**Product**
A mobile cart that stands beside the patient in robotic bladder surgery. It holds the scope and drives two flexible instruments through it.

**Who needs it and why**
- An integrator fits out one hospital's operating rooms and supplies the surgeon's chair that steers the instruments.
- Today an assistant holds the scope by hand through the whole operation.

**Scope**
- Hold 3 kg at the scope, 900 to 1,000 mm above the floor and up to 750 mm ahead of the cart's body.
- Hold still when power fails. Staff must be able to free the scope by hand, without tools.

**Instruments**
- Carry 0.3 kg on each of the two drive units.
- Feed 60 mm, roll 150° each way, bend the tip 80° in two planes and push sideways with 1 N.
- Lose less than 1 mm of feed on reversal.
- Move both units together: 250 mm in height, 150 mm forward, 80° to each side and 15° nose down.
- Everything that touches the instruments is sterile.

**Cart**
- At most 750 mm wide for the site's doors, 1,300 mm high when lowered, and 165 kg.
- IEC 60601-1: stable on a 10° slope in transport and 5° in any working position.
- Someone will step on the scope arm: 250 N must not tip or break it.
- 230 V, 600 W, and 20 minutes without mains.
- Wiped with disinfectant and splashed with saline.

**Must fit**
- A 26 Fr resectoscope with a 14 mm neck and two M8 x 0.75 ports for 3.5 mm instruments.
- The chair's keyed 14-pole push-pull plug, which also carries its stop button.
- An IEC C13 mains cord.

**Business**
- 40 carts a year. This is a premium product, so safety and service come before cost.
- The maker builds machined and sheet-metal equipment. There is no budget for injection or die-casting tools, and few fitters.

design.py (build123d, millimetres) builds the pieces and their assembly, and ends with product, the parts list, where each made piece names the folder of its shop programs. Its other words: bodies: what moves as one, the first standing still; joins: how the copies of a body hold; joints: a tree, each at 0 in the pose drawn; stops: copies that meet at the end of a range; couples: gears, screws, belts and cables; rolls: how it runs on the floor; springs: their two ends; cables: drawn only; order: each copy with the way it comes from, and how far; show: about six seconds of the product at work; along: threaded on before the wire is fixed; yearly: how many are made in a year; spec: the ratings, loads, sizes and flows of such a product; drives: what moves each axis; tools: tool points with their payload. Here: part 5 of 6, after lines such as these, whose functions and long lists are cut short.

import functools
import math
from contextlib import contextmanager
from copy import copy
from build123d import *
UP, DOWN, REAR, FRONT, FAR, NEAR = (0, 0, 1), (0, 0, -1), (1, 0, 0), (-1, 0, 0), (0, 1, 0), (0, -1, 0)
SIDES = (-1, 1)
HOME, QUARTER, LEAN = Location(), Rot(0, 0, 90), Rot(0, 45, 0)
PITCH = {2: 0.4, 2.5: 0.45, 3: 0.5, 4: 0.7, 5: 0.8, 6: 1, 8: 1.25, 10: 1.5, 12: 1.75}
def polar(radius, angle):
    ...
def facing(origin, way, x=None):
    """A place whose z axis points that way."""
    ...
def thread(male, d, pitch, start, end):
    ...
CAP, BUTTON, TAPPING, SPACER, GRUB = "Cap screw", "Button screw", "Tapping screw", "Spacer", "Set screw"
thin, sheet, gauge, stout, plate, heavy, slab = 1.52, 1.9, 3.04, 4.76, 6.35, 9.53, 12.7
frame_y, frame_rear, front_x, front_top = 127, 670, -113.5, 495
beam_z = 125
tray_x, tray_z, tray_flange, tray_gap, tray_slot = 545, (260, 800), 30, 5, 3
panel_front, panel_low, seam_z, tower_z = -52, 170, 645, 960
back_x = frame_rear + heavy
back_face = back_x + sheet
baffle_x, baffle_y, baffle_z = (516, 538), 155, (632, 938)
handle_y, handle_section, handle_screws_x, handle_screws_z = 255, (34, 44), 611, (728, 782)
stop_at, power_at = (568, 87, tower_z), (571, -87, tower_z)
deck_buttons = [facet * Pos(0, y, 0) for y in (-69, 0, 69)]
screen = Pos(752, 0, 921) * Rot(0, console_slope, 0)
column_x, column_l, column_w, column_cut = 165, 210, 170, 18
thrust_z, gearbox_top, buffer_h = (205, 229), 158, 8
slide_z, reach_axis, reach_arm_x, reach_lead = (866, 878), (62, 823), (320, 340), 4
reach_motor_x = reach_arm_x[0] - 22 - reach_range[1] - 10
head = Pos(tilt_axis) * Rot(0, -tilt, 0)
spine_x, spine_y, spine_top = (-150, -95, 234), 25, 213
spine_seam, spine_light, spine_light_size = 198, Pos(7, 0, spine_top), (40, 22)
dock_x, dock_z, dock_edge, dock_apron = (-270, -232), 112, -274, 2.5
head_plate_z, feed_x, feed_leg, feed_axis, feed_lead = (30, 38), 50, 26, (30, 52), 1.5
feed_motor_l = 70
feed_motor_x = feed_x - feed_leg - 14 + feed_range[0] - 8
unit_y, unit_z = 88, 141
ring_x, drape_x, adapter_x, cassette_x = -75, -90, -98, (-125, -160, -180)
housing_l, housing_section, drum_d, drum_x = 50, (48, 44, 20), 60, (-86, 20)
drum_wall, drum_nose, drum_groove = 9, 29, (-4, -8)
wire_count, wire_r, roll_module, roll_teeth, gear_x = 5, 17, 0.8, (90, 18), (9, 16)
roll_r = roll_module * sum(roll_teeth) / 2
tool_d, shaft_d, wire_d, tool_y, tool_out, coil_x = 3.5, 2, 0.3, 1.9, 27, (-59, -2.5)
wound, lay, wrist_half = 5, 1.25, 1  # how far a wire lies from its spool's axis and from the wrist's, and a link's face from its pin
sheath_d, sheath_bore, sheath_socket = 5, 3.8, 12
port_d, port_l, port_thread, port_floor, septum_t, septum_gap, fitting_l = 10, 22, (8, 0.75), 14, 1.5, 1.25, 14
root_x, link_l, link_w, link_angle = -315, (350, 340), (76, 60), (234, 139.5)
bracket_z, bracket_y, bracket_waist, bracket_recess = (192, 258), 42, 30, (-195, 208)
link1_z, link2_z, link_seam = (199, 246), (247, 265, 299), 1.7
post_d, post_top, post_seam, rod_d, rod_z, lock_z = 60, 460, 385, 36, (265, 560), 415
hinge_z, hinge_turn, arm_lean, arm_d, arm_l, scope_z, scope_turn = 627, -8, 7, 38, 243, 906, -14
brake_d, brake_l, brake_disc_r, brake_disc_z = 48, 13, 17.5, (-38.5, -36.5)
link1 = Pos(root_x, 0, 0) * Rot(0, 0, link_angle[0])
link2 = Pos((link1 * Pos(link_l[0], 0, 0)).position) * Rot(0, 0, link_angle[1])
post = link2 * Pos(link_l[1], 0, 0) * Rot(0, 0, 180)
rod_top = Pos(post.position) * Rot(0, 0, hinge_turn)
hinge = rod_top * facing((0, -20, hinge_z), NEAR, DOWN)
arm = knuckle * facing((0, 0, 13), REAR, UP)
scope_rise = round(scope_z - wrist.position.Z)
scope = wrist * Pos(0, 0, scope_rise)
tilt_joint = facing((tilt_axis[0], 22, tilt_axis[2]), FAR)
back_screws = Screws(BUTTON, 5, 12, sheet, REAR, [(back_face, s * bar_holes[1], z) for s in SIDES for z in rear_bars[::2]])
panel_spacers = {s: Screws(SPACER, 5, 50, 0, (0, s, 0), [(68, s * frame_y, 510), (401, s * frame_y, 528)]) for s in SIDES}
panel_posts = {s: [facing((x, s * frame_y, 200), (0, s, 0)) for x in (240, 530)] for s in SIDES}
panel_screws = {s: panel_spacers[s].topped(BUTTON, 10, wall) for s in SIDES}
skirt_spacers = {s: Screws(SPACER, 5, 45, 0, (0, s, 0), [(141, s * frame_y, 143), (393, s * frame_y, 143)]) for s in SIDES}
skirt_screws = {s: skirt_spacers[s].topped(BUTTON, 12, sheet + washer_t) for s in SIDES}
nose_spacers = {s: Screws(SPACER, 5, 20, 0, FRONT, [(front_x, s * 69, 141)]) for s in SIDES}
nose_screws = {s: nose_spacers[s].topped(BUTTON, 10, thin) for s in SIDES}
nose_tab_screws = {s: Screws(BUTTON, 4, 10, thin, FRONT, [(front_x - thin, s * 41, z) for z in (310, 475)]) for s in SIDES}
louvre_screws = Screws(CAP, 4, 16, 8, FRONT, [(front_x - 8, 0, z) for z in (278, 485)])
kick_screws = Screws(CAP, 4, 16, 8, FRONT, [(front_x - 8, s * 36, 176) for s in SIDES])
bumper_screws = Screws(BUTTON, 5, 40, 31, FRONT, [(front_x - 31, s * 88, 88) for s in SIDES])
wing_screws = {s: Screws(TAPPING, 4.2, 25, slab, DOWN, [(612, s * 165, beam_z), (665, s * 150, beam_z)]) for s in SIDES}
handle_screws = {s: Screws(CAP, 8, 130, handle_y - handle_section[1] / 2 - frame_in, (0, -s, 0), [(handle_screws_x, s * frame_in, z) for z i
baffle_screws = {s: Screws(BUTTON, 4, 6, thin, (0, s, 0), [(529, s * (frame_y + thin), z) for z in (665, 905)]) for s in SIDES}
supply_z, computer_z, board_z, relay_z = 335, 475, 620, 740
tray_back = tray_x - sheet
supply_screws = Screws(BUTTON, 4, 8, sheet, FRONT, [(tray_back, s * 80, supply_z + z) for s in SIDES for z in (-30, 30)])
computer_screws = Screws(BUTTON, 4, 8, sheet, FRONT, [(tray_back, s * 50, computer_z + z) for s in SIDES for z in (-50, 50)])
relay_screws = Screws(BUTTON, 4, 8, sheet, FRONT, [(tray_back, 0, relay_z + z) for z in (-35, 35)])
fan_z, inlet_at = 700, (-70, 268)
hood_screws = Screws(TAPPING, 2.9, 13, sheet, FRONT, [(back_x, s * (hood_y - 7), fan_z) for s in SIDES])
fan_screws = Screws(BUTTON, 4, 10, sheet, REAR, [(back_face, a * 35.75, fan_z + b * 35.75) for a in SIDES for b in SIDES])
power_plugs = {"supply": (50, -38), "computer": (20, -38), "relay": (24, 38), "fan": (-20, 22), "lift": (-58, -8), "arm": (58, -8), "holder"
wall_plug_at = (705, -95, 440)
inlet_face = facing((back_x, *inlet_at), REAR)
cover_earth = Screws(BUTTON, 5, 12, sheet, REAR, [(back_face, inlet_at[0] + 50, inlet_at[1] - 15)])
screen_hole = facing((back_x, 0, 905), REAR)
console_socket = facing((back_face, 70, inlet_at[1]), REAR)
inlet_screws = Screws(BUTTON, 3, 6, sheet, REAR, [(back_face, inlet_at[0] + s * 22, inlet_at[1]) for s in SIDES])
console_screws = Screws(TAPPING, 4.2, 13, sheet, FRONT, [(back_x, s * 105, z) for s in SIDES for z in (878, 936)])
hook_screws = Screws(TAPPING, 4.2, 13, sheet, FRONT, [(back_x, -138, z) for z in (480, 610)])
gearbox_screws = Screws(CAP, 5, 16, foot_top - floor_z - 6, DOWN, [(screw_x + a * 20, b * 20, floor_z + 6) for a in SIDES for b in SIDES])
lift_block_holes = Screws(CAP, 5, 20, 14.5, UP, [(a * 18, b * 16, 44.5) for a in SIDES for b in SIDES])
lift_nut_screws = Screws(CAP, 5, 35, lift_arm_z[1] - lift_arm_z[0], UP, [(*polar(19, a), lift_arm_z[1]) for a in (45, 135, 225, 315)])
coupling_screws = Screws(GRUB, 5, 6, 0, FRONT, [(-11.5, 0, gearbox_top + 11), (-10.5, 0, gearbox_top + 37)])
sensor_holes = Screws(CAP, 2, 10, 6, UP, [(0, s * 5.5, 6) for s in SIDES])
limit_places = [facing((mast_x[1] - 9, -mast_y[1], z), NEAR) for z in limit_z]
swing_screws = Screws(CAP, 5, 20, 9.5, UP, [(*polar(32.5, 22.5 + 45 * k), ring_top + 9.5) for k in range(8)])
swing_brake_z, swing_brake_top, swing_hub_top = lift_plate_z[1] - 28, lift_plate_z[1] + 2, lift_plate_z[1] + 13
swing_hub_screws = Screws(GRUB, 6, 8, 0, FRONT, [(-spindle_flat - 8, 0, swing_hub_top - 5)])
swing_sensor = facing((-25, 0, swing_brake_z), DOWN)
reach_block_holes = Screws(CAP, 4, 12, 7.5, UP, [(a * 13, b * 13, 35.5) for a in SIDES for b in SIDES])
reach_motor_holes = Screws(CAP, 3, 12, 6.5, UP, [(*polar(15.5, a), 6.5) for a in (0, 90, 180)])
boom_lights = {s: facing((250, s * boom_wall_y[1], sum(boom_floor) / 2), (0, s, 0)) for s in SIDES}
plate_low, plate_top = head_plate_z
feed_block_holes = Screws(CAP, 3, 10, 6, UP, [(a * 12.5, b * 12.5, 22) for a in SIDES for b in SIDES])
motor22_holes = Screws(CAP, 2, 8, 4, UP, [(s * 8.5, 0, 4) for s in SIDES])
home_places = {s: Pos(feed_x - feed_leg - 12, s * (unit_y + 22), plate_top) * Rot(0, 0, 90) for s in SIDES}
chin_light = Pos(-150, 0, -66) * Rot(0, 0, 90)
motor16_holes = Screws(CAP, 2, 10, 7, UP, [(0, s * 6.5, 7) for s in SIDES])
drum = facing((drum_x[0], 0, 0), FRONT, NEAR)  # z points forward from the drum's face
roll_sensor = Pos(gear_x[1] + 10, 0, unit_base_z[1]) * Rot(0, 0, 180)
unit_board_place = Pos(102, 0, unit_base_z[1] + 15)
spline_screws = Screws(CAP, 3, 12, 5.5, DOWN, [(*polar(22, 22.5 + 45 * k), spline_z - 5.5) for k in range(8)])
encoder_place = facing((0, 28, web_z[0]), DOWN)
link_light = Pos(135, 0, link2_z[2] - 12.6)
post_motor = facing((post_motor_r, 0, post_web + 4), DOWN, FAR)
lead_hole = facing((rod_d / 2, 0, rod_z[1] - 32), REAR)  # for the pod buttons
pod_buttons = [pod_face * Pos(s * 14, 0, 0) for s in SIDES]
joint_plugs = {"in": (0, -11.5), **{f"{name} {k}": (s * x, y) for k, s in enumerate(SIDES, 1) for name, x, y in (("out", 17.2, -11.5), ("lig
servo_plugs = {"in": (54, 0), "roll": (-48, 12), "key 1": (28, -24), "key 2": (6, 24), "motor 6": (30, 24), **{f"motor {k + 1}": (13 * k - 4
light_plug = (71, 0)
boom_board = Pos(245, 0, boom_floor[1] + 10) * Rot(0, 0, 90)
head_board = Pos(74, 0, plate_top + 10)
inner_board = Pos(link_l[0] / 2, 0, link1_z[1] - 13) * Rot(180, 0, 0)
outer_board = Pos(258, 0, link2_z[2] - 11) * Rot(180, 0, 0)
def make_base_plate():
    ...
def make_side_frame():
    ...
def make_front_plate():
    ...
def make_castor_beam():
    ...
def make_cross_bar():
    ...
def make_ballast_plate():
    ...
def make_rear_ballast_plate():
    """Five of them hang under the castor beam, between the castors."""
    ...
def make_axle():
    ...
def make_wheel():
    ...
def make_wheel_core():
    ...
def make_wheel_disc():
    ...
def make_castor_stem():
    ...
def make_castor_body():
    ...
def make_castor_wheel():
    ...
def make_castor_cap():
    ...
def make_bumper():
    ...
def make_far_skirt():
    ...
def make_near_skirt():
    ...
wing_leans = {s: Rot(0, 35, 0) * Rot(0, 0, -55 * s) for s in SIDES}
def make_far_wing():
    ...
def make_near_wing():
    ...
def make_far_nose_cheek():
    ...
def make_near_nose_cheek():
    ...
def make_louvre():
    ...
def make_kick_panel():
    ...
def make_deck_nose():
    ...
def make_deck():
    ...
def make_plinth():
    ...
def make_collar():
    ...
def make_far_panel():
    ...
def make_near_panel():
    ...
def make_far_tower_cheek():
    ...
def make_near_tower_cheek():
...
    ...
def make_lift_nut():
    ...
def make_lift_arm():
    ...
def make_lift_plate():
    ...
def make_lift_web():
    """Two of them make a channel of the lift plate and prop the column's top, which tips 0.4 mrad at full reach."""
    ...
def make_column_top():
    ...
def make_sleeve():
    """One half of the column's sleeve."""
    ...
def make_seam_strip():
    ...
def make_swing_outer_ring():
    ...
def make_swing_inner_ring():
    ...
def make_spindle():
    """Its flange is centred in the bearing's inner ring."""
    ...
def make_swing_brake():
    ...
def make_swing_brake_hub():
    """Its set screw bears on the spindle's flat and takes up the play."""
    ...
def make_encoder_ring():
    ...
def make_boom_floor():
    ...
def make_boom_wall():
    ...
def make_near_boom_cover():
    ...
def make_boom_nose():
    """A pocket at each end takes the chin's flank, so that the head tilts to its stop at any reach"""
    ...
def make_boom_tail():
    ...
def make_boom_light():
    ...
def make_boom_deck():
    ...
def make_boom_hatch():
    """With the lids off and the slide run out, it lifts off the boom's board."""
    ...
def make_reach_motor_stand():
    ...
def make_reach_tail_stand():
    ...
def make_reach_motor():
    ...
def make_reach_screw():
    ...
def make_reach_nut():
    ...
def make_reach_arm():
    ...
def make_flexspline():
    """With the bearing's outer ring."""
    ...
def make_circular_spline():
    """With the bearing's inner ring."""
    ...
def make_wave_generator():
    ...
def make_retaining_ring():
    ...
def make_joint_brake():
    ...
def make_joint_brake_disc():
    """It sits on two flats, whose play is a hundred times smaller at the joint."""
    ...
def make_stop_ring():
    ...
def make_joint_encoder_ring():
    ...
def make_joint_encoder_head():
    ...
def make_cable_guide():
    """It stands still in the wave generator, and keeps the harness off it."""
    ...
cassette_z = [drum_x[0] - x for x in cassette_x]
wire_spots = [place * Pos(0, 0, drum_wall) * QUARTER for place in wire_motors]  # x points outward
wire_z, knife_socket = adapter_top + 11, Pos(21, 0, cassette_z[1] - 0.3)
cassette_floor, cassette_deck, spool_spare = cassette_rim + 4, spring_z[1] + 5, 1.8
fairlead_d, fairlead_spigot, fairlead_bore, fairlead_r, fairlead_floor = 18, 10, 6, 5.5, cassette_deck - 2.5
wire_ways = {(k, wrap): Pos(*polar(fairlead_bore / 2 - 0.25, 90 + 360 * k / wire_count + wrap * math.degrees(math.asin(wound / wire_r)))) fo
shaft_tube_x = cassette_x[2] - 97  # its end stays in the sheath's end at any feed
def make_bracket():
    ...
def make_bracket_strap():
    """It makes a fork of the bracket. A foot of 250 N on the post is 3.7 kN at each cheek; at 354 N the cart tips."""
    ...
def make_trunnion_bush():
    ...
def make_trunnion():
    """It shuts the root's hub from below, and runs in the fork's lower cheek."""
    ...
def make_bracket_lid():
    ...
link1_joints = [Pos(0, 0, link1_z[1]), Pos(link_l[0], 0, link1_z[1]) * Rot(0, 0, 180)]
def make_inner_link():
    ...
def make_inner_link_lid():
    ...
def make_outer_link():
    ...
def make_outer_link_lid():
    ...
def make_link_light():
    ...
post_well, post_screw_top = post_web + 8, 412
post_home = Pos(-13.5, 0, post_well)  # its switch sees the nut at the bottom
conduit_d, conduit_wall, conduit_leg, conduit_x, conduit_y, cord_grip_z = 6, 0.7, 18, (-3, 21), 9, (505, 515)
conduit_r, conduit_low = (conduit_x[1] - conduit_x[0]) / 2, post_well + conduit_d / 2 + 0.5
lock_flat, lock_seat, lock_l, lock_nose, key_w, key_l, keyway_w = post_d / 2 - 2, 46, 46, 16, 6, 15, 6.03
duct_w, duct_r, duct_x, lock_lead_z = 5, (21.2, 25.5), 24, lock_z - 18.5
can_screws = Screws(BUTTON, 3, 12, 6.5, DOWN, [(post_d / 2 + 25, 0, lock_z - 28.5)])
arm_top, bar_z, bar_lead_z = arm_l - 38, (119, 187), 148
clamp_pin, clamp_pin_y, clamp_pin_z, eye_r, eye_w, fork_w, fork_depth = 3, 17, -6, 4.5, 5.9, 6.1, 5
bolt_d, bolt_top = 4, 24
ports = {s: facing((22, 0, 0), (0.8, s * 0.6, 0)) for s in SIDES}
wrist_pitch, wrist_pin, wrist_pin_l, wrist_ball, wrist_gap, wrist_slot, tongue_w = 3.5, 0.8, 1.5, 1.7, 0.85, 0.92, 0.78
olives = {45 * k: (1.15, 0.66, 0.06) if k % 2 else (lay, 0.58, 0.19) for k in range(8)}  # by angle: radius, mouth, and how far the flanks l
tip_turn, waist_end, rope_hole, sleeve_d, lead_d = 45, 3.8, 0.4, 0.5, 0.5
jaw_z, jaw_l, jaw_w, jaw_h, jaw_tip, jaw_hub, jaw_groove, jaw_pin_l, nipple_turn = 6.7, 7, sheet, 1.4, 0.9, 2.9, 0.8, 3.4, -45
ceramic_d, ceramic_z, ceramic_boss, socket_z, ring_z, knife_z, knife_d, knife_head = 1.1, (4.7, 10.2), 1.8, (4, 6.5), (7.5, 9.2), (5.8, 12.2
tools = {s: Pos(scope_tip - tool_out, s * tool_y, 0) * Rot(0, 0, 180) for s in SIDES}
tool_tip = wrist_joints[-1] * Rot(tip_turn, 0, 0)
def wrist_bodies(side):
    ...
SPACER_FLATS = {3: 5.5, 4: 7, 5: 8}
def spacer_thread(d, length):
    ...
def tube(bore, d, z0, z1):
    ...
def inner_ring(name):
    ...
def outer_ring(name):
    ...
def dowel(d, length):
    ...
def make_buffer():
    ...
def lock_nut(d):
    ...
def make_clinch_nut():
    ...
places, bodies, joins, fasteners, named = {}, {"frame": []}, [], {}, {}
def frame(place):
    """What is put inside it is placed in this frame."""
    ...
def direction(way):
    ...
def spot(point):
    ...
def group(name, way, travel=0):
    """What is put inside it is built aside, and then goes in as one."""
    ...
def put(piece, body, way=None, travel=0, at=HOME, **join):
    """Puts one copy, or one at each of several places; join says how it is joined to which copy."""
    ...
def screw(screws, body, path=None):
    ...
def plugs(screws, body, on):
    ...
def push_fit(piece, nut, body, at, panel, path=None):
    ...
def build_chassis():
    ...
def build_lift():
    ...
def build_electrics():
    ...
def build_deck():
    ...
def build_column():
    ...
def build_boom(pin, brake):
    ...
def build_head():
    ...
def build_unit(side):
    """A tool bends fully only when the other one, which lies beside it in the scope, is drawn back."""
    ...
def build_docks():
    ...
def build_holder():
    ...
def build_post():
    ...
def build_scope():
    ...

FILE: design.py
def build_covers():
    for s, side in zip(SIDES, ("Near", "Far")):
        put(f"{side} wing", "frame", [(0, 0, 30), (0, s * 300, 0)], at=wing_leans[s].inverse())
        screw(wing_screws[s], "frame")
        for screws in (skirt_spacers, panel_spacers, nose_spacers):
            screw(screws[s], "frame")
        put(f"{side} skirt", "frame", (0, s, 0), 50)
        put("Skirt washer", "frame", (0, s, 0), 10, skirt_screws[s].places)
        screw(skirt_screws[s], "frame")
        put("Vent baffle", "frame", (0, s, 0), 40, HOME if s > 0 else Pos(0, 0, sum(baffle_z)) * Rot(180, 0, 0))
        screw(baffle_screws[s], "frame")
    put("Bumper", "frame", FRONT, 100)
    screw(bumper_screws, "frame")
    for s, side in zip(SIDES, ("Near", "Far")):
        cheek = put(f"{side} nose cheek", "frame", FRONT, 100)
        screw(nose_tab_screws[s], "frame")
        screw(nose_screws[s], "frame")
        plugs(nose_screws[s], "frame", cheek)
        with group(f"{side} panel", (0, s, 0), 60):
            panel = put(f"{side} panel", "frame")
            for at in panel_posts[s]:
                stem = put("Panel post", "frame", (0, -s, 0), 10, at, glue=panel)
                put("Panel magnet", "frame", (0, -s, 0), 10, at, glue=stem, magnet=named["sides"][s > 0])
        screw(panel_screws[s], "frame")
        plugs(panel_screws[s], "frame", panel)
        put("Handle spacer", "frame", (0, s, 0), 20, [facing((handle_screws_x, s * frame_y, z), (0, s, 0)) for z in handle_screws_z])
        put(f"{side} tower cheek", "frame", (0, s, 0), 40)
        put("Handle foot", "frame", (0, s, 0), 20, Pos(handle_screws_x, 0, 0) * Rot(0, 0, 90 - 90 * s) * Pos(-handle_screws_x, 0, 0))
        put(f"{side} handle", "frame", (0, s, 0), 20, Pos(0, s * handle_y, 0))
        screw(handle_screws[s], "frame")
    for piece, screws in (("Louvre", louvre_screws), ("Kick panel", kick_screws)):
        put(piece, "frame", FRONT, 30)
        screw(screws, "frame")
    with group("rear cover", REAR, 80):
        cover = put("Rear cover", "frame")
        put("Grommet", "frame", REAR, 8, screen_hole, snap=cover)
        push_fit("Console socket", "Stop nut", "frame", console_socket, sheet)
        screw(cover_earth, "frame")
        inside = cover_earth.places[0] * facing((0, 0, -sheet), DOWN, FRONT)
        put("Earth lug", "frame", FRONT, 15, inside)
        put("Earth nut", "frame", FRONT, 15, inside * Pos(0, 0, 1))
        with group("console", REAR, 20):
            console = put("Console", "frame")
            put("Touch screen", "frame", (screen * Pos(UP)).position - screen.position, 15, screen, glue=console)
        screw(console_screws, "frame")
        for piece, screws, way in (("Cord hook", hook_screws, REAR), ("Fan", fan_screws, FRONT), ("Outlet hood", hood_screws, REAR), ("Mains inlet", inlet_screws, FRONT)):
            put(piece, "frame", way, 20)
            screw(screws, "frame")
    screw(back_screws, "frame")
    put("Cord plug", "frame", REAR, 30, inlet_face, press="Mains inlet-1")  # its contacts grip the inlet's pins
    put("Wall plug", "frame", REAR, 30, Pos(wall_plug_at))  # it hangs on the coiled cord


build_chassis()
build_lift()
build_electrics()
build_holder()
build_deck()
swing_stop = build_column()
build_covers()
build_boom(*swing_stop)
build_head()
for s, side in zip(SIDES, ("near", "far")):
    with frame(head * Pos(0, s * unit_y, unit_z)):
        build_unit(side)
with frame(head):
    build_docks()
build_post()
build_scope()

# ---------------------------------------------------------------- what each piece is

WHITE, GREY, DARK, BLACK, GREEN = "#efefec paint", "#8e959a paint", "#363942 paint", "#161616 paint", "#74f7a2 plastic"
STEEL, ALLOY, SHEET, STAINLESS, ACETAL = "mild steel S235", "aluminium 6061-T6", "aluminium 5052-H32", "stainless steel 303", "acetal (POM)"
pieces = {}


def made(material, finish, *names, **more):
    for name in names:
        pieces[name] = {"folder": name.lower().replace(" ", "_"), "material": material, "finish": finish, **more}


def bought(title, finish, parts, threads=None, **more):
    """parts: each piece of the unit with its grams; threads: by piece."""
    for name, grams in parts.items():
        pieces[name] = {"bought": title, "finish": finish, **({"grams": grams} if grams else {}), **({"threads": threads[name]} if name in (threads or {}) else {}), **more}


def axial(male, d, pitch, z0, z1, at=HOME):
    return [thread(male, d, pitch, (at * Pos(0, 0, z0)).position, (at * Pos(0, 0, z1)).position)]


made(STEEL, "dark grey paint", "Base plate", "Side frame", "Front plate", "Castor beam", "Cross bar", "Ballast plate", "Rear ballast plate")
made(STAINLESS, "stainless steel", "Axle", "Spindle", "Coupling", "Roll pinion", "Post pinion", "Arm spigot")
made(STAINLESS, WHITE, "Trunnion")
made("stainless steel 304", "stainless steel", "Rod", "Retainer", "Dock arm", "Conduit", "Shaft tube", "Spool spring")
made("stainless steel 304", "stainless steel", "Jaw base", "Wrist base", "Wrist link", "Knife holder", "Return ring")  # from cold-drawn stock
made("stainless steel 420", "stainless steel", "Knife")  # hardened: 3 N at its tip bend the needle with 490 MPa
made("stainless steel 420", "stainless steel", "Jaw", "Fairlead")  # hardened
made(STAINLESS, "stainless steel", "Port fitting", threads=axial(True, *port_thread, port_l - 1.3, port_floor + septum_gap))
made("brass C360", "brass", "Ring gear", "Post gear")
made(ALLOY, "aluminium", "Handle spacer", "Mast foot", "Near mast", "Far mast", "Mast cap", "Thrust block", "Lift arm", "Lift plate", "Column top", "Boom floor", "Boom wall", "Reach motor stand", "Reach tail stand",
     "Slide", "Tilt housing", "Tilt lug", "Head plate", "Dock post", "Feed stand", "Unit base", "Unit housing", "Drum", "Clamp saddle", "Clamp cap", "Stop ring", "Spool")
made(ALLOY, "aluminium", "Reach arm", threads=axial(False, 20, 1, 0, 20, facing((reach_arm_x[0], *reach_axis), REAR)))
made(ALLOY, "aluminium", "Feed leg", threads=axial(False, 14, 1, -feed_leg, feed_leg, facing((0, feed_axis[0], feed_axis[1] - plate_top), REAR)))
made(ALLOY, "aluminium", "Upper arm", threads=axial(False, 24, 2, arm_top, arm_top - 27))
made(ALLOY, "chrome", "Front ring")
made(ALLOY, WHITE, "Bracket", "Bracket strap", "Inner link", "Outer link", "Post foot", "Post tube", "Rod head", "Hinge housing", "Hinge cap", "Knuckle")
made(ALLOY, BLACK, "Handle foot")
made("aluminium A356", BLACK, "Near handle", "Far handle")
made(SHEET, "aluminium", "Tray", "Tray cleat", "Seam strip", "Roll plate", "Lift web", "Vent baffle")
made(SHEET, WHITE, "Sleeve", "Near boom cover", "Far boom cover", "Boom deck", "Boom hatch", "Front lid", "Near nose cheek", "Far nose cheek", "Near head cheek", "Far head cheek", "Bracket lid", "Inner link lid", "Outer link lid", "Post lid")
made(SHEET, GREY, "Deck", "Rear cover")
made(SHEET, DARK, "Near skirt", "Far skirt")
made("ABS", WHITE, "Near panel", "Far panel", "Near tower cheek", "Far tower cheek", "Head top")
made("PA12", WHITE, "Wheel disc", "Louvre", "Collar", "Boom nose", "Boom tail", "Rear lid", "Head front", "Chin", "Spine", "Spine head", "Cassette rest", "Dock", "Barrel", "Lock can", "Pod", "Panel post")
made("PA12", GREY, "Deck nose", "Plinth", "Console", "Cord hook", "Outlet hood", "End cap")
made("PA12", "#c3c7cc paint", "Kick panel")
made("PA12", DARK, "Bumper", "Near wing", "Far wing")
made("PA12", "#f2c511 paint", "Stop guard")
made("PA12", "white plastic", "Adapter", "Clamp liner", "Conduit foot", "Cable guide", "Lead duct")
made("resin", "white plastic", "Adapter base", "Drive disc", "Cassette", "Knife cassette", "Cassette base", "Drape collar")  # single-use, in a sterilisable grade
made(ACETAL, "white plastic", "Post bush")
made(ACETAL, "#39404b plastic", "Drape ring")
made("resin", "#39404b plastic", "Sheath end")
made("acrylic", GREEN, "Boom light", "Chin light", "Link light")
made("FR4", "green plastic", "Power board", "Servo board", "Joint board", "Light board")

bought("wheel 180 x 42, rubber on aluminium, with sealed ball bearings", "black rubber", {"Wheel": 1250, "Wheel core": 160})
bought("twin castor 100 with brake, M12 stem", "white plastic", {"Castor stem": 150, "Castor body": 330, "Castor cap": 15}, {"Castor stem": axial(True, 12, 1.75, beam_z + 2, beam_z + 30)})
bought(pieces["Castor stem"]["bought"], "#4a4a4c plastic", {"Castor wheel": 130})
bought("battery LiFePO4 24 V 15 Ah with protection circuit and thermistor", "black plastic", {"Battery": 3600})
bought("medical power supply 230 V to 24 V 600 W with charger", "aluminium", {"Power supply": 1600}, {"Power supply": supply_screws.threads()})
bought("fanless control computer 24 V 35 W with CAN", "black plastic", {"Computer": 1300}, {"Computer": computer_screws.threads()})
bought("two-channel safety relay 24 V with 40 A contactor", "#e3b90f plastic", {"Safety relay": 450}, {"Safety relay": relay_screws.threads()})
bought("fan 80 x 25, 24 V 2 W", "black plastic", {"Fan": 85}, {"Fan": fan_screws.threads(25)})
bought("mains inlet IEC 60320 C14, 230 V 6 A, with filter, fuse and switch", "black plastic", {"Mains inlet": 130}, {"Mains inlet": inlet_screws.threads(6)})
bought("mains cord 230 V 10 A, three cores, with IEC 60320 C13 plug", "black rubber", {"Cord plug": 18})
bought("fused mains plug BS 1363, 230 V 5 A", "black plastic", {"Wall plug": 55})
bought("rubber grommet for a 24 mm hole", "black rubber", {"Grommet": 2}, material="rubber")
bought("rubber sleeve grommet for a 6 mm hole", "black rubber", {"Lead grommet": 0.2}, material="rubber")
bought("split rubber strain-relief plug 26 for a 4 mm cable", "black rubber", {"Cord grip": 6}, material="rubber")
bought("O-ring 65 x 2, silicone 50 Shore A", "black rubber", {"Drum seal": 0.8}, material="silicone")
bought("toothed ring terminal M5 for the earth wire", "tin", {"Earth lug": 3})
bought("touch screen 7 inch, 24 V 5 W", "black plastic", {"Touch screen": 280})
bought("status display 24 V 0.2 W", "#33363d plastic", {"Status display": 3})
bought("LED indicator 40 x 22, green, 24 V 0.2 W", "#b9e8b0 plastic", {"Status light": 3})
bought("emergency stop button 22 mm, two break contacts 24 V 3 A", "#c0231d plastic", {"Stop button": 60}, {"Stop button": axial(True, 22, 1, 3, -14)})
bought("push button 16 mm, 24 V 2 A", "stainless steel", {"Push button": 18}, {"Push button": axial(True, 16, 1, 0, -12)})
bought("push button 16 mm, grey, 24 V 2 A", "#59606b plastic", {"Grey button": 10}, {"Grey button": axial(True, 16, 1, 0, -12)})
bought("sealed two-pole push button 12 mm, 24 V 2 A", "stainless steel", {"Pod button": 10}, {"Pod button": axial(True, 12, 1, 0, -12)})
bought("keyed push-pull panel socket M22, 14 poles, 24 V 2 A", "stainless steel", {"Console socket": 40}, {"Console socket": axial(True, 22, 1, 0, -12)})
for name, d in (("Stop nut", 22), ("Button nut", 16), ("Pod nut", 12)):
    bought(f"panel nut M{d}x1", "zinc steel", {name: round(d / 6, 1)}, {name: axial(False, d, 1, 0, -3)})
bought("sealed key 12 x 18, 24 V 0.1 A", "black plastic", {"Release button": 2})
bought("sealed two-pole bar switch 24 V 0.5 A", "#3c3f44 plastic", {"Release bar": 8})
bought("self-adhesive screw cap 22", "#3b3d42 plastic", {"Screw plug": 1})
bought("penny washer M5 x 20 x 1.5", "stainless steel", {"Skirt washer": 3.5})
bought("large washer M3 x 9 x 0.8, ISO 7093", "stainless steel", {"Post washer": 0.35})
bought("magnetic absolute encoder head 24 V", "black plastic", {"Encoder head": 3})
bought("magnetic encoder ring 34 x 40", "blackened steel", {"Encoder ring": 9})
bought("magnetic absolute encoder head 24 V, with 4 mm probe", "black plastic", {"Joint encoder head": 3})
bought("magnetic encoder ring 51 x 56", "blackened steel", {"Joint encoder ring": 9})
bought("magnetic absolute encoder head 3.3 V, long nose", "black plastic", {"Roll encoder head": 4})
bought("magnetic encoder ring 60 x 74", "blackened steel", {"Roll encoder ring": 30})
bought("inductive limit switch 24 V", "black plastic", {"Limit switch": 3})
bought("optical home switch 24 V", "black plastic", {"Home switch": 2})
bought("linear guide size 20, 490 long, two blocks", "steel", {"Lift rail": 1080, "Lift block": 300}, {"Lift block": lift_block_holes.threads()})
bought("linear guide size 15, 415 long, two blocks", "steel", {"Reach rail": 600, "Reach block": 180}, {"Reach block": reach_block_holes.threads()})
bought("miniature linear guide size 15, 150 long", "steel", {"Feed rail": 160, "Feed block": 90}, {"Feed block": feed_block_holes.threads()})
bought("brushless servo motor 24 V 150 W with right-angle gearbox 10:1, brake, absolute encoder and CAN driver", "black paint", {"Lift motor": 2500, "Lift motor shaft": 100}, {"Lift motor": gearbox_screws.threads()})
bought("ball screw 16 x 5 with machined ends and flanged nut", "steel", {"Lift screw": 600, "Lift nut": 190}, {"Lift nut": lift_nut_screws.threads(10), "Lift screw": axial(True, 12, 1, thrust_z[1] - 15, thrust_z[0] - 2)})
bought("self-locking precision locknut M12x1", "blackened steel", {"Lift locknut": 13}, {"Lift locknut": axial(False, 12, 1, thrust_z[1] - 16, thrust_z[0])})
bought("flexible bellows coupling 12 to 10, 4 N m", "stainless steel", {"Lift coupling": 70}, {"Lift coupling": coupling_screws.threads(5.5)})
bought("servo motor 24 V 50 W with brake, multi-turn absolute encoder, CAN driver and ball screw 12 x 4", "steel", {"Reach motor": 520, "Reach screw": 200, "Reach nut": 70}, {"Reach motor": reach_motor_holes.threads(), "Reach nut": axial(True, 20, 1, 0, 10)})
bought("DC gear motor 22 mm, 24 V 20 W, planetary 4:1, with encoder, self-locking lead screw Tr8 x 1.5 and preloaded bronze nut", "steel", {"Feed motor": 130, "Feed screw": 45, "Feed nut": 22}, {"Feed motor": motor22_holes.threads(), "Feed nut": axial(True, 14, 1, 0, 8)})
bought("coreless DC gear motor 16 mm, 24 V 5 W, planetary 84:1, with encoder", "steel", {"Gear motor": 62, "Gear motor shaft": 2}, {"Gear motor": motor16_holes.threads()})
bought("DC gear motor 22 mm, 24 V 15 W, planetary 14:1, with encoder", "steel", {"Post motor": 120, "Post motor shaft": 3}, {"Post motor": motor22_holes.threads()})
bought("lead screw Tr10 x 2 with machined end and bronze nut", "steel", {"Post screw": 100, "Post nut": 95})
bought("spring-applied rod lock 24 V 4 W with parallel key 6 x 15", "blackened steel", {"Rod lock": 300}, {"Rod lock": can_screws.threads()})
bought("crossed roller bearing 55 x 120 x 15, sealed", "steel", {"Swing outer ring": 600, "Swing inner ring": 400}, {"Swing inner ring": swing_screws.threads(15)})
bought("spring-applied multi-disc friction brake 24 V 14 W, 40 N m, backlash-free", "blackened steel", {"Swing brake": 880, "Swing brake hub": 210},
       {"Swing brake": sensor_holes.at(swing_sensor).threads(), "Swing brake hub": swing_hub_screws.threads(6.5)})
bought("strain wave reducer size 14, 100:1, with crossed roller bearing and hollow shaft", "steel", {"Flexspline": 230, "Circular spline": 150, "Wave generator": 55}, {"Circular spline": spline_screws.threads()})
bought("spring-applied friction brake 24 V 5 W, 0.4 N m", "blackened steel", {"Joint brake": 135, "Joint brake disc": 8})
bought("constant-section retaining ring for a 15 mm shaft", "stainless steel", {"Retaining ring": 0.2}, material="stainless spring steel 301", flexible=True)
bought("PTFE-lined plain bush 20 x 22 x 8", "bronze", {"Trunnion bush": 4})
bought("ball joint with power-off brake 24 V 4 W, 5 N m", "aluminium", {"Ball socket": 160, "Ball stud": 80}, {"Ball socket": axial(True, 24, 2, arm_top, arm_top - 24), "Ball stud": axial(True, 8, 1.25, scope_rise - 20, scope_rise - 10)})
bought("swing bolt M4 x 30, eye 9 x 5.9", "stainless steel", {"Swing bolt": 5}, {"Swing bolt": axial(True, bolt_d, PITCH[bolt_d], bolt_top - clamp_pin_z, 14)})
bought("flexible torque coil in an insulating PTFE jacket, 3.5 mm", "stainless steel", {"Shaft coil": 1.2}, material="stainless steel 304")
for name, length in (("Wrist pin", wrist_pin_l), ("Jaw pin", jaw_pin_l)):
    bought(f"ground pin {wrist_pin} x {length}", "stainless steel", {name: round(0.004 * length, 3)}, material="stainless steel 304")
bought("septum washer 7 x 3.2 x 1.5, silicone 40 Shore A", "white plastic", {"Septum": 0.06}, material="silicone")
bought("zirconia ceramic tube 1.1 x 0.6 x 5.5", "white plastic", {"Knife insulator": 0.03}, material="ceramic")
bought("bipolar electrosurgery socket 6 mm", "black plastic", {"Knife socket": 1})
bought("resectoscope 26 Fr with two working channels and threaded ports", "stainless steel", {"Resectoscope": 280},
       {"Resectoscope": [one for at in ports.values() for one in axial(False, *port_thread, port_l, port_floor, at)]})
bought("cordless endoscope light source", "#2b2d30 plastic", {"Light source": 110})
bought("endoscope camera head", "black plastic", {"Camera head": 160})
for name, title in (("Buffer", "FOOT 15x8"), ("Panel magnet", "MAGNET 20x5"), ("Castor nut", "ISO7040 M12"), ("Earth nut", "ISO7040 M5"), ("Lid nut", "ISO10511 M3"), ("Lid stud", "STUD M3x18"),
                    ("Clinch nut", "CLINCH M4"), ("Standoff", "STANDOFF M3x10"), ("Thumb nut", "DIN466 M4"),
                    ("Dowel 3x10", "ISO2338 3x10"), ("Dowel 3x24", "ISO2338 3x24"), ("Dowel 6x20", "ISO2338 6x20"), ("Dowel 8x20", "ISO2338 8x20"), ("Dowel 12x45", "ISO2338 12x45")):
    pieces[name] = {"bought": title}
for size in ("626", "688", "6800"):
    pieces.update({f"Bearing {size} {ring}": {"bought": f"BEARING {size}"} for ring in ("outer", "inner")})
for size, kind, outer, inner in (("6812", "sealed thin-section", 70, 35), ("7001", "40 degree angular contact", 14, 7), ("6702", "sealed thin-section", 2, 1.5)):
    bought(f"{kind} ball bearing {size}", "steel", {f"Bearing {size} outer": outer, f"Bearing {size} inner": inner})
for name, one in fasteners.items():
    d, length = one.d, one.length
    if one.kind == SPACER:
        bought(f"hexagon spacer M{d} x {length}, male and female", "zinc steel", {name: round(0.006 * SPACER_FLATS[d] ** 2 * length, 1)},
               {name: axial(True, d, PITCH[d], 0, -d - 1) + axial(False, d, PITCH[d], length, length - spacer_thread(d, length))})
    else:
        pieces[name] = {"bought": {CAP: "ISO4762 M", BUTTON: "ISO7380 M", GRUB: "ISO4026 M", TAPPING: "TAPPING "}[one.kind] + f"{d}x{length}"}

# ---------------------------------------------------------------- cables
#
# 230 V 3 A     cord, fused inlet with switch, power supply; earth from the inlet to a screw of its own in the frame, and on to the rear cover
# 24 V 20 A     power supply, its output limited to 480 W, with the battery that it charges for peaks and mains failure (30 A), to the power board
# 24 V LOGIC    5 A fuse: computer, touch screen, fan, controllers of all boards, encoders, switches, buttons and lights
# 24 V DRIVES   31 A if all peak at once, through the safety relay's 40 A contactor: all motors and brakes (they close without power).
#               The tower's stop button and, by way of the console socket, the chair's lie in series in both of the relay's channels.
# Lift, reach and post move only while their button is held, the instruments only while the chair's pedal is down.
# Over its last 30 mm inward, where the chin enters the boom, the reach creeps at 5 mm/s, and its driver limits it to 50 N.
# The knife's generator is a unit of its own, plugged into its cassette.
# Harnesses carry both rails and the CAN bus from the computer, by way of the power board, where each has its own DRIVES fuse.
# On the joint boards resettable fuses guard the thin leads of brakes, encoders and lights; the bridges limit the motors' current.
#   lift 15 A   motor with its own driver, brake and absolute encoder (13 A peak); both limit switches; the deck's three buttons
#   arm 15 A    column loop and spindle to the boom's joint board: swing brake and encoder, reach motor with its driver and absolute encoder (4 A peak), two lights;
#               boom loop to the head's joint board: tilt brake and encoder, two feed motors (1 A each, 2 A peak), home switches, two lights, display;
#               a loop to each unit's servo board: roll motor and five wire motors (0.5 A each) with their encoders, the drum's absolute encoder, release keys.
#               The wire motors turn endlessly, and take their zero from each new cassette: they draw its wires taut while the scope's channel keeps the wrist straight.
#   holder 4 A  root shaft to the inner link's joint board: root and elbow brakes and encoders;
#               elbow shaft to the outer link's joint board: post motor (1.5 A peak) and home switch on "motor 2", rod lock on "joint 2", light,
#               and thirteen cores up the rod, from two plugs:
#                 "joint 1"  hinge brake (BRAKES, BRAKE1); hinge encoder (SENSORS, GND, CLOCK, DATA1)
#                 "motor 1"  wrist brake on the free bridge (M1P, M1N); pod buttons (A1, B1); release bar (HOME1); their common (GND); their second poles (ENABLE)
# Each of these three switches has two poles: one pulls its own input to GND, the other puts 24 V (SENSORS) on ENABLE. The post moves and the brakes
# open only while both agree; one without the other for 50 ms locks the holder and is reported. Each brake is switched in both of its leads.

cables = []


def cable(d, *route, finish="black rubber", bend=None):
    """Straight runs between corners, joined by bends of three diameters. A name or a frame in the route holds for the corners after it."""
    body, at, corners = "frame", HOME, []
    for item in route:
        if isinstance(item, str):
            body = item
        elif isinstance(item, Location):
            at = item
        else:
            corners.append((body, (at * Pos(item)).position))
    runs = [b[1] - a[1] for a, b in zip(corners, corners[1:])]
    through = [(*corners[0], runs[0])]
    for (body, corner), before, after in zip(corners[1:], runs, runs[1:]):
        back = min((bend or 3 * d) * math.tan(math.radians(before.get_angle(after) / 2)), 0.49 * before.length, 0.49 * after.length)
        through += [(body, corner - before.normalized() * back, before), (body, corner + after.normalized() * back, after)][: 2 if back > 0.01 else 1]
    through.append((*corners[-1], runs[-1]))
    cables.append({"d": d, "finish": finish, "through": [[body, spot(point), direction(way)] for body, point, way in through]})


def on_power_board(plug):
    y, z = power_plugs[plug]
    return tray_back + 12, y, board_z + z


def from_power_board(plug, out):
    return on_power_board(plug), (out, *on_power_board(plug)[1:])


def into(board, plug, rise=14, plugs=joint_plugs):
    """The last two corners of a route that ends in a board's plug."""
    return board, (*plugs[plug], rise), (*plugs[plug], 2)


def out_of(board, plug, rise=14):
    return board, *into(board, plug, rise)[:0:-1]


case_x, head_hub = tray_x + 56, head * head_board
spine_bow = 48  # the harnesses rise from the head's board into the spine, where they have room to turn
bow_top = head_board.position.Z + spine_bow
cord_loops = [corner for y, left, low, right in ((-170, 646, 352, 735), (-178, 628, 345, 712), (-186, 612, 343, 700), (-194, 604, 340, 696))
              for corner in ((right, y, 430), (712, y, 545), (672, y - 2, 545), (left, min(y, -186) - 2, 410), (left + 28, min(y, -186) - 2, low), (right - 22, min(y, -186) + 6, low))]
cable(7, inlet_face, (0, -16.5, 45), (0, -16.5, 75), HOME, (735, -135, 240), (698, -168, 296), *cord_loops, (704, -186, 440), (722, -170, 490), (738, -140, 520), (715, -100, 520), (*wall_plug_at[:2], 480), wall_plug_at, bend=40)
cable(6, (645, inlet_at[0], inlet_at[1] + 28), (645, inlet_at[0], supply_z), (case_x, inlet_at[0], supply_z))
cable(3, (back_x - 55, inlet_at[0], inlet_at[1] - 15), (605, inlet_at[0], inlet_at[1] - 15), (605, -119, 148), (580, -119, 148), finish="#6fae2c plastic")
cable(3, (580, -119, 148), (612, -119, 148), (612, -55, 220), (650, inlet_at[0] + 32, 235), (back_x - 3, inlet_at[0] + 32, inlet_at[1] - 15), finish="#6fae2c plastic")
cable(7, (475, 0, 229), (632, 0, 229), (632, 0, supply_z), (case_x, 0, supply_z))
cable(7, (case_x, 60, supply_z), (632, 60, supply_z), *from_power_board("supply", 632)[::-1])
cable(5, *from_power_board("computer", 622), (622, 20, computer_z), (case_x, 20, computer_z))
cable(7, *from_power_board("relay", 626), (626, 24, relay_z), (case_x, 24, relay_z))
cable(4, (*stop_at[:2], tower_z - 48), (*stop_at[:2], 860), (620, 0, 810), (620, 0, relay_z), (case_x, 0, relay_z))
cable(3, (*power_at[:2], tower_z - 22), (*power_at[:2], 830), (640, -70, 780), (640, -70, computer_z), (case_x, -70, computer_z))
cable(5, screen, (-20, 0, -9), (-20, 0, -30), HOME, (700, 0, 905), (642, 0, 905), (642, -54, 800), (642, -54, computer_z), (case_x, -54, computer_z))

cable(5, console_socket, (4, 0, -22), (4, 0, -40), HOME, (back_face - 40, 74, computer_z), (case_x, 74, computer_z))
cable(4, console_socket, (-4, 0, -22), (-4, 0, -36), HOME, (back_face - 36, 66, 560), (638, 34, 620), (638, 34, relay_z), (case_x, 34, relay_z))
cable(3, (back_x - 12, -20, fan_z - 40), (back_x - 12, -20, on_power_board("fan")[2]), on_power_board("fan"))
lift_plug = (25, 0, 159)
cable(8, *from_power_board("lift", 606), (606, -100, 564), (503, -100, 564), (503, -100, 236), (25, -100, 236), (25, 0, 236), lift_plug)
for at, drop in zip(limit_places, (-72, -68)):
    z = at.position.Z
    cable(3, (at.position.X - 3.5, -67, z), (160, drop, z), (160, drop, 200), (100, drop, 185), (25, -20, 155), (25, -10, 155))
for at in deck_buttons:
    cable(2.5, at, (0, 0, -22), (0, 0, -32), HOME, (-70, at.position.Y, 490), (-40, 0, 400), (-10, 0, 155), (15, 0, 155))

cable(8, *from_power_board("arm", 606), (606, 100, 564), (503, 100, 564), (503, 100, 236), (150, 100, 236), (108, 60, 236), (108, 60, 585), (86, 10, 585), (86, 10, 330), "lift", (86, -44, 330), (86, -44, 682),
      (column_x, 0, 682), "swing", (column_x, 0, 838), *into(boom_board, "in", 28))
for d, start, y in ((3, (column_x - 45, 7, 736), 7), (2, (column_x - 25, 0, swing_brake_z - 6), -7)):
    cable(d, "lift", start, (start[0] - 12, y, start[2] - 12), (start[0] - 12, y, 698), (column_x, y, 698), "swing", (column_x, y, 826), *into(boom_board, "joint 1", 16))
cable(4, "swing", (reach_motor_x - 105, *reach_axis), (-10, *reach_axis), (-10, 34, 823), (200, 34, 823), (225, 26, 830), *into(boom_board, "out 2", 20))
for k, s in enumerate(SIDES, 1):
    cable(2.5, "swing", boom_lights[s], (*light_plug, 2), (*light_plug, 9), HOME, (322, s * 117, 815), (310, s * 88, 815), (300, s * 82, 804), (285, s * 44, 804), (272, s * 32, 824), *into(boom_board, f"light {k}"))
cable(7, "swing", *out_of(boom_board, "out 1", 22), HOME, (205, -24, 832), (120, -20, 826), (95, 8, 822), (45, 8, 822), "reach", (45, -44, 822), (303, -44, 822), (303, -44, 884), (45, -44, 884),
      "tilt", head, (128, 0, -2), (128, 0, bow_top), *into(head_hub, "in", spine_bow))
brake_lead, encoder_lead = ((brake_d / 2, 0, -32), (29, 0, -33)), (tuple((encoder_place * Pos(0, 0, 6)).position),)
for lead in (brake_lead, encoder_lead):
    cable(2.5, "reach", tilt_joint, *lead, (*lead[-1][:2], -58), "tilt", head, (20, -36, 46), (48, -14, 60), *into(head_hub, "joint 1", 12))
cable(2.5, "tilt", head * chin_light, (*light_plug, 2), (*light_plug, 14), head, (-110, 20, 0), (-100, 8, 46), (22, 8, 46), (36, 8, 60), *into(head_hub, "light 2", 12))
cable(2.5, "tilt", head, (spine_x[0] + 1.5, 0, 146), (-132, 0, 146), (-132, 0, 56), (30, 0, 56), *into(head_hub, "joint 2", 12))
cable(2.5, "tilt", head * spine_light, (0, 0, -1.5), (0, 0, -110), *into(head_hub, "light 1", 16))
for n, (s, side) in enumerate(zip(SIDES, ("near", "far")), 1):
    feed, unit_frame, y = f"{side} feed", head * Pos(0, s * unit_y, unit_z), s * (unit_y - feed_axis[0])
    board, under_board = unit_frame * unit_board_place, unit_board_place.position.Z - 8
    cable(3, "tilt", head, (feed_motor_x - feed_motor_l, y, feed_axis[1]), (-104, y, feed_axis[1]), (-104, s * 36, 56), (45, s * 36, 60), *into(head_hub, f"motor {n}", 12))
    home = home_places[s].position
    cable(3, "tilt", head, (home.X, home.Y, plate_top + 6), (home.X, home.Y, 64), (-2, s * 76, 65), (-2, s * 40, 65), (50, s * 26, 63), *into(head_hub, f"motor {n}", 12))
    cable(4.5, "tilt", *out_of(head_hub, f"out {n}", spine_bow), head, *((136, s * 15, z) for z in (bow_top, 58)), (163, s * 30, 58), feed, (163, s * unit_y, 58), (91, s * unit_y, 58), unit_frame, (91, 0, under_board), (180, 0, under_board), (180, 0, -9), *into(board, "in", 20, servo_plugs))
    cable(2.5, feed, unit_frame, (20 + gauge + 78, 0, roll_r), (116, 0, roll_r), *into(board, "motor 6", 39, servo_plugs))
    cable(2, feed, unit_frame * roll_sensor, (0, 0, 6), (0, 0, 32), *into(board, "roll", 17, servo_plugs))
    for k, way in enumerate(SIDES, 1):
        cable(1.6, feed, unit_frame, (-housing_l - 7, way * 49.5, 0), (20, way * 49.5, 0), *into(board, f"key {k}", 19, servo_plugs))
    for k, at in enumerate(wire_spots):
        spread = at.position / wire_r
        cable(2.5, f"{side} roll", unit_frame * drum, (at.position.X, at.position.Y, -drum_wall - 78), (at.position.X, at.position.Y, -102), spread * 4 + (0, 0, -130), feed, spread * 4 + (0, 0, -305),
              unit_frame, (219, 8 * k - 16, -18), *into(board, f"motor {k + 1}", 17, servo_plugs))

root_z, link_floor = bracket_z[1] - 2.7, link1_z[0] + 2.6
# Through root and elbow the harness is loose cores in a braid. It lies free from its slack bend to the far end of bracket or outer link, and twists over 400 mm.
# The contacts of a lead that passes a cable guide or duct go into their plug after threading.
slack = [(58, 0, link_floor), (82, -26, link_floor + 3), (112, 26, link_floor + 6), (140, 11, link_floor + 9)]
cable(4.5, *from_power_board("holder", 590), (590, -100, 575), (490, -110, 566), (490, -110, 250), (-60, -110, root_z), (-60, 0, root_z), (root_x, 0, root_z), "holder root", link1, (-2, 0, link_floor), *slack,
      *into(link1 * inner_board, "in", 22))
cable(4.5, "holder root", *out_of(link1 * inner_board, "out 2", 22), link1, *((link_l[0] - x, y, z) for x, y, z in slack[::-1]), (link_l[0] + 2, 0, link_floor), "holder elbow", link2, (0, 0, 274), (215, 0, 271), *into(link2 * outer_board, "in", 17))
round_brake = (*encoder_lead, (0, 28, -41), (15, 24, -41), (26, 10, -41))
for k, at in enumerate(link1_joints, 1):
    for lead, y in ((brake_lead, -6), (round_brake, 6)):
        cable(2, "holder root", link1 * at, *lead, (34, y, -37), (120, y, -35), *into(link1 * inner_board, f"joint {k}"))
cable(2, "holder elbow", link2 * link_light, (*light_plug, 2), (*light_plug, 6.5), (light_plug[0], 10, 6.5), (light_plug[0], 10, -10), *into(link2 * outer_board, "light 1", 11))
cable(2.5, "holder elbow", post * post_motor, (0, 0, -62), (0, 0, -70), link2, (296, -9, 284), (292, -9, 274), *into(link2 * outer_board, "motor 2"))
cable(2.5, "holder elbow", post * post_home, (0, 0, 6), (0, 0, 10), post, (-8, -11, 232), (21, -11, 232), (21, -11, 270), (31, -14, 270), (54, -14, 270), *into(link2 * outer_board, "motor 2", 18))
cable(1.6, "holder elbow", post, (lock_flat, 0, lock_lead_z), (duct_x, 0, lock_lead_z), (duct_x, 0, 289), (40, 8, 288), link2, (290, -6, 272), *into(link2 * outer_board, "joint 2"))
# Above the grip its cores part into five tails, each with its own keyed plug.
breakout, fork = (0, 0, cord_grip_z[1] + 4), (52, 14, 270)
cable(4, "holder elbow", post, fork, (31, 14, 270), (conduit_x[1], conduit_y, 270), *((x, conduit_y, conduit_low) for x in conduit_x[::-1]), (conduit_x[0], conduit_y, post_screw_top + 8), "holder post", (0, 0, cord_grip_z[0] - 8), breakout)
for plug in ("joint 1", "motor 1"):
    cable(2.8, "holder elbow", post, fork, *into(link2 * outer_board, plug, 18))
to_hinge = ("holder post", rod_top, breakout, (0, 0, 578), (0, 19, 578), hinge, (28, 0, -39))
cable(1.6, *to_hinge, *brake_lead[::-1])
cable(2, *to_hinge, *round_brake[::-1])
cable(2.5, *to_hinge, (24, 0, -45), (0, 0, -45), "holder hinge", arm, (0, 0, 0), (0, 0, bar_lead_z - 12))
cable(1.6, "holder hinge", arm, (0, 0, bar_lead_z - 12), (0, 0, arm_top - 24))
# Each switch has a four-core lead: signal and GND, SENSORS and ENABLE. The pod's two join in a five-core tail.
cable(2.5, "holder hinge", arm, (0, 0, bar_lead_z - 12), (0, 0, bar_lead_z), (arm_d / 2, 0, bar_lead_z))
cable(2.5, "holder post", post * lead_hole, (0, 0, 3), (0, 0, -rod_d / 2), post, breakout)
for at in pod_buttons:
    cable(2.5, "holder post", rod_top * at, (0, 0, -22), (0, 0, -28), post * lead_hole, (0, 0, 7), (0, 0, 3))

# Each instrument's flexible shaft is as thick as its tip, so that it has little play in the sheath; a ferrule joins it to its rigid tube.
# It runs from there through sheath and scope to its coil. The braided sheath is bonded 12 mm deep into its end at the dock
# and into its fitting at the scope: 0.8 MPa at the feed's peak. The wires inside the shaft are 7 x 7 tungsten rope that breaks at 135 N; a spool
# pulls 40 N rated and 80 N at the peak. They are crimped, taut, in the spools and behind the last link. The jaw's loop runs in two flat-wire coil
# sheaths, which bow in the cassette and slide through the wrist, so that a bend neither slackens it nor moves the jaw.
# Each bending wire has its own motor, which takes up the 0.4 mm that a full bend frees in the three that do not pull.
# A spool turns up to 30 degrees beyond its range to stretch its wire and build the force; crimps, ferrules and nipple go with the wires
shaft_ways = {"near": [(-431, -92, 984), (-482, -110, 929), (-549, -135, 880), (-626, -155, 866), (-694, -160, 880)], "far": [(-507, 65, 980), (-643, 10, 950), (-700, -30, 935)]}


def through_wrist(side, angle):
    """A strand's way through one hole of each link."""
    return [item for k, body in enumerate(wrist_bodies(side)) for item in (body, ((k - 0.5) * wrist_pitch, *polar(olives[angle][0], angle)))]


for s, side in zip(SIDES, ("near", "far")):
    unit_frame, free, tool = head * Pos(0, s * unit_y, unit_z), shaft_ways[side], scope * tools[s]
    sheath = ("tilt", unit_frame, (dock_x[0] - 10, 0, 0), (dock_x[0] - 36, 0, 0), HOME, *free[:2], "holder wrist", *free[2:], scope * ports[s], (0, 0, port_l + 2 * fitting_l), (0, 0, port_l + fitting_l - sheath_socket))
    flexible = (f"{side} roll", unit_frame, (shaft_tube_x, 0, 0), f"{side} feed", (shaft_tube_x - 2, 0, 0), *sheath, (0, 0, 12), (0, 0, 3), scope, (12, s * tool_y, 0), (-10, s * tool_y, 0), f"{side} tool", tool, (coil_x[0], 0, 0))
    shaft = (f"{side} roll", unit_frame, (cassette_x[2] + 14, 0, 0), *flexible, (-14, 0, 0))
    cable(sheath_d, "tilt", unit_frame, (dock_x[0] - 8 + sheath_socket, 0, 0), *sheath, bend=120)
    cable(tool_d, *flexible, finish="stainless steel", bend=120)
    strands = {angle: (*shaft, (-5, *polar(r, angle)), *through_wrist(side, angle)) for angle, (r, *_) in olives.items()}
    lumens = {1: 90 + tip_turn, -1: 270 + tip_turn}
    for angle in lumens.values():  # nitinol backbones share a bend among its three joints
        cable(0.25, tool, *through_wrist(side, angle - 90), finish="stainless steel")
    wires = [(k, -1, *strands[90 * k], (tool_tip.position.X + waist_end - 0.2, *polar(lay, 90 * k))) for k in range(4)]
    for way, angle in lumens.items():
        if side == "near":
            x, y, _ = wire_ways[4, -way].position
            sleeve = ((x, y, cassette_deck + 5), (5 * x, 5 * y, cassette_deck + 18), (0, 0, cassette_z[1]), *strands[angle], tool * tool_tip, (waist_end, lay * way, 0))
            cable(sleeve_d, f"{side} roll", unit_frame * drum, (x, y, cassette_deck), *sleeve, finish="stainless steel", bend=120)
            wrap = [(*polar(1.08 * lay, nipple_turn + way * a), 0) for a in ((112.5, 67.5, 22.5) if way > 0 else (22.5,))]
            wires.append((4, -way, *sleeve, "jaw", tool * tool_tip * Pos(jaw_z, 0, 0), *wrap, (*polar(lay, nipple_turn), 0)))
        else:  # two PTFE-insulated leads: to the knife, and to the return ring
            pole = ((socket_z[0] + 0.35, lay, 0), (socket_z[0] + 0.35, 0, 0), (knife_z[0], 0, 0)) if way > 0 else ((ring_z[0] + 0.5, -lay, 0),)
            cable(lead_d, f"{side} roll", unit_frame * drum * knife_socket, (0, way, -10), (0, way, -16), unit_frame * drum, (0, 0, cassette_z[0] + 18), *strands[angle], tool * tool_tip, *pole, bend=120)
    for k, wrap, *onward in wires:
        spool = unit_frame * drum * wire_spots[k] * Pos(0, 0, wire_z)
        x, y, _ = wire_ways[k, wrap].position
        cable(wire_d, f"{side} spool {k + 1}", spool, (wound, 0, 0), *((*polar(1.12 * wound, wrap * a), 0) for a in (27, 80)), f"{side} roll", unit_frame * drum,
              *((x, y, z) for z in (wire_z, wire_z + 2 * fairlead_r, cassette_deck + 1)), *onward, finish="stainless steel", bend=120)
# The camera's cable hangs to the floor, on its way to a video unit of its own
cable(4.5, "holder wrist", scope, (198, 0, 0), (235, 0, 0), HOME, (-586, -140, 860), (-636, -115, 800), "frame", (-660, -70, 640), (-648, -40, 515), (-724, -10, 440), (-768, 60, 350), (-830, 170, 254), (-949, 400, 106), (-1088, 584, 2.3), (-1212, 545, 2.3), bend=60)


def copies(name, piece):
    return [place * piece for place in places[name]]


if __name__ == "__main__":
    assembly = Compound(children=[
        *copies("Base plate", make_base_plate()),  # Base plate
        *copies("Front plate", make_front_plate()),  # Front plate
        *copies("Side frame", make_side_frame()),  # Side frame
        *copies("Castor beam", make_castor_beam()),  # Castor beam
        *copies("Cross bar", make_cross_bar()),  # Cross bar
        *copies("Dowel 6x20", dowel(6, 20)),  # Dowel 6x20
        *copies("Wheel", make_wheel()),  # Wheel
        *copies("Wheel core", make_wheel_core()),  # Wheel core
        *copies("Axle", make_axle()),  # Axle
        *copies("Wheel disc", make_wheel_disc()),  # Wheel disc
        *copies("Castor stem", make_castor_stem()),  # Castor stem
        *copies("Castor body", make_castor_body()),  # Castor body
        *copies("Castor wheel", make_castor_wheel()),  # Castor wheel
        *copies("Castor cap", make_castor_cap()),  # Castor cap
        *copies("Castor nut", lock_nut(12)),  # Castor nut
        *copies("Earth lug", make_earth_lug()),  # Earth lug
        *copies("Ballast plate", make_ballast_plate()),  # Ballast plate
        *copies("Rear ballast plate", make_rear_ballast_plate()),  # Rear ballast plate
        *copies("Battery", make_battery()),  # Battery
        *copies("Mast foot", make_mast_foot()),  # Mast foot
        *copies("Lift motor", make_lift_motor()),  # Lift motor
        *copies("Lift motor shaft", make_lift_motor_shaft()),  # Lift motor shaft
        *copies("Lift coupling", make_lift_coupling()),  # Lift coupling
        *copies("Buffer", make_buffer()),  # Buffer
        *copies("Near mast", make_near_mast()),  # Near mast
        *copies("Far mast", make_far_mast()),  # Far mast
        *copies("Thrust block", make_thrust_block()),  # Thrust block
        *copies("Bearing 7001 outer", outer_ring("7001")),  # Bearing 7001 outer
        *copies("Bearing 7001 inner", inner_ring("7001")),  # Bearing 7001 inner
        *copies("Retainer", make_retainer()),  # Retainer
        *copies("Lift screw", make_lift_screw()),  # Lift screw
        *copies("Lift nut", make_lift_nut()),  # Lift nut
        *copies("Bearing 6800 outer", outer_ring("6800")),  # Bearing 6800 outer
        *copies("Bearing 6800 inner", inner_ring("6800")),  # Bearing 6800 inner
        *copies("Lift locknut", make_lift_locknut()),  # Lift locknut
        *copies("Lift arm", make_lift_arm()),  # Lift arm
        *copies("Lift rail", make_lift_rail()),  # Lift rail
        *copies("Lift block", make_lift_block()),  # Lift block
        *copies("Mast cap", make_mast_cap()),  # Mast cap
        *copies("Limit switch", sensor(7.5)),  # Limit switch
        *copies("Lift plate", make_lift_plate()),  # Lift plate
        *copies("Lift web", make_lift_web()),  # Lift web
        *copies("Tray cleat", make_tray_cleat()),  # Tray cleat
        *copies("Clinch nut", make_clinch_nut()),  # Clinch nut
        *copies("Tray", make_tray()),  # Tray
        *copies("Standoff", tube(3, 4.2, 0, 10)),  # Standoff
        *copies("Power supply", make_power_supply()),  # Power supply
        *copies("Computer", make_computer()),  # Computer
        *copies("Safety relay", make_safety_relay()),  # Safety relay
        *copies("Power board", make_power_board()),  # Power board
        *copies("Bracket", make_bracket()),  # Bracket
        *copies("Dowel 8x20", dowel(8, 20)),  # Dowel 8x20
        *copies("Cable guide", make_cable_guide()),  # Cable guide
        *copies("Wave generator", make_wave_generator()),  # Wave generator
        *copies("Flexspline", make_flexspline()),  # Flexspline
        *copies("Circular spline", make_circular_spline()),  # Circular spline
        *copies("Stop ring", make_stop_ring()),  # Stop ring
        *copies("Joint encoder ring", make_joint_encoder_ring()),  # Joint encoder ring
        *copies("Bracket lid", make_bracket_lid()),  # Bracket lid
        *copies("Lid stud", dowel(3, 18)),  # Lid stud
        *copies("Lid nut", lock_nut(3)),  # Lid nut
        *copies("Inner link", make_inner_link()),  # Inner link
        *copies("Bearing 6702 outer", outer_ring("6702")),  # Bearing 6702 outer
        *copies("Bearing 6702 inner", inner_ring("6702")),  # Bearing 6702 inner
        *copies("Joint encoder head", make_joint_encoder_head()),  # Joint encoder head
        *copies("Joint board", make_joint_board()),  # Joint board
        *copies("Retaining ring", make_retaining_ring()),  # Retaining ring
        *copies("Joint brake", make_joint_brake()),  # Joint brake
        *copies("Joint brake disc", make_joint_brake_disc()),  # Joint brake disc
        *copies("Trunnion", make_trunnion()),  # Trunnion
        *copies("Bracket strap", make_bracket_strap()),  # Bracket strap
        *copies("Trunnion bush", make_trunnion_bush()),  # Trunnion bush
        *copies("Outer link", make_outer_link()),  # Outer link
        *copies("Link light", make_link_light()),  # Link light
        *copies("Light board", make_light_board()),  # Light board
        *copies("Outer link lid", make_outer_link_lid()),  # Outer link lid
        *copies("Inner link lid", make_inner_link_lid()),  # Inner link lid
        *copies("Deck nose", make_deck_nose()),  # Deck nose
        *copies("Push button", push_button(16)),  # Push button
        *copies("Button nut", panel_nut(16)),  # Button nut
        *copies("Grey button", push_button(16)),  # Grey button
        *copies("Deck", make_deck()),  # Deck
        *copies("Plinth", make_plinth()),  # Plinth
        *copies("Collar", make_collar()),  # Collar
        *copies("Stop guard", make_stop_guard()),  # Stop guard
        *copies("Stop button", make_stop_button()),  # Stop button
        *copies("Stop nut", panel_nut(22)),  # Stop nut
        *copies("Screw plug", make_screw_plug()),  # Screw plug
        *copies("Column top", make_column_top()),  # Column top
        *copies("Dowel 12x45", dowel(12, 45)),  # Dowel 12x45
        *copies("Swing outer ring", make_swing_outer_ring()),  # Swing outer ring
        *copies("Swing inner ring", make_swing_inner_ring()),  # Swing inner ring
        *copies("Swing brake", make_swing_brake()),  # Swing brake
        *copies("Swing brake hub", make_swing_brake_hub()),  # Swing brake hub
        *copies("Encoder ring", make_encoder_ring()),  # Encoder ring
        *copies("Encoder head", sensor(0)),  # Encoder head
        *copies("Spindle", make_spindle()),  # Spindle
        *copies("Sleeve", make_sleeve()),  # Sleeve
        *copies("Seam strip", make_seam_strip()),  # Seam strip
        *copies("Near wing", make_near_wing()),  # Near wing
        *copies("Near skirt", make_near_skirt()),  # Near skirt
        *copies("Skirt washer", make_skirt_washer()),  # Skirt washer
        *copies("Far wing", make_far_wing()),  # Far wing
        *copies("Far skirt", make_far_skirt()),  # Far skirt
        *copies("Vent baffle", make_vent_baffle()),  # Vent baffle
        *copies("Bumper", make_bumper()),  # Bumper
        *copies("Near nose cheek", make_near_nose_cheek()),  # Near nose cheek
        *copies("Near panel", make_near_panel()),  # Near panel
        *copies("Panel post", make_panel_post()),  # Panel post
        *copies("Panel magnet", dowel(20, 5)),  # Panel magnet
        *copies("Handle spacer", make_handle_spacer()),  # Handle spacer
        *copies("Near tower cheek", make_near_tower_cheek()),  # Near tower cheek
        *copies("Handle foot", make_handle_foot()),  # Handle foot
        *copies("Near handle", make_near_handle()),  # Near handle
        *copies("Far nose cheek", make_far_nose_cheek()),  # Far nose cheek
        *copies("Far panel", make_far_panel()),  # Far panel
        *copies("Far tower cheek", make_far_tower_cheek()),  # Far tower cheek
        *copies("Far handle", make_far_handle()),  # Far handle
        *copies("Louvre", make_louvre()),  # Louvre
        *copies("Kick panel", make_kick_panel()),  # Kick panel
        *copies("Rear cover", make_rear_cover()),  # Rear cover
        *copies("Grommet", make_grommet()),  # Grommet
        *copies("Console socket", make_console_socket()),  # Console socket
        *copies("Earth nut", lock_nut(5)),  # Earth nut
        *copies("Console", make_console()),  # Console
        *copies("Touch screen", make_touch_screen()),  # Touch screen
        *copies("Cord hook", make_cord_hook()),  # Cord hook
        *copies("Fan", make_fan()),  # Fan
        *copies("Outlet hood", make_outlet_hood()),  # Outlet hood
        *copies("Mains inlet", make_mains_inlet()),  # Mains inlet
        *copies("Cord plug", make_cord_plug()),  # Cord plug
        *copies("Wall plug", make_wall_plug()),  # Wall plug
        *copies("Boom floor", make_boom_floor()),  # Boom floor
        *copies("Boom wall", make_boom_wall()),  # Boom wall
        *copies("Reach motor", make_reach_motor()),  # Reach motor
        *copies("Reach screw", make_reach_screw()),  # Reach screw
        *copies("Reach nut", make_reach_nut()),  # Reach nut
        *copies("Reach motor stand", make_reach_motor_stand()),  # Reach motor stand
        *copies("Reach arm", make_reach_arm()),  # Reach arm
        *copies("Reach tail stand", make_reach_tail_stand()),  # Reach tail stand
        *copies("Bearing 688 outer", outer_ring("688")),  # Bearing 688 outer
        *copies("Bearing 688 inner", inner_ring("688")),  # Bearing 688 inner
        *copies("Reach rail", make_reach_rail()),  # Reach rail
        *copies("Reach block", make_reach_block()),  # Reach block
        *copies("Boom nose", make_boom_nose()),  # Boom nose
        *copies("Boom tail", make_boom_tail()),  # Boom tail
        *copies("Boom deck", make_boom_deck()),  # Boom deck
        *copies("Boom hatch", make_boom_hatch()),  # Boom hatch
        *copies("Near boom cover", make_near_boom_cover()),  # Near boom cover
        *copies("Boom light", make_boom_light()),  # Boom light
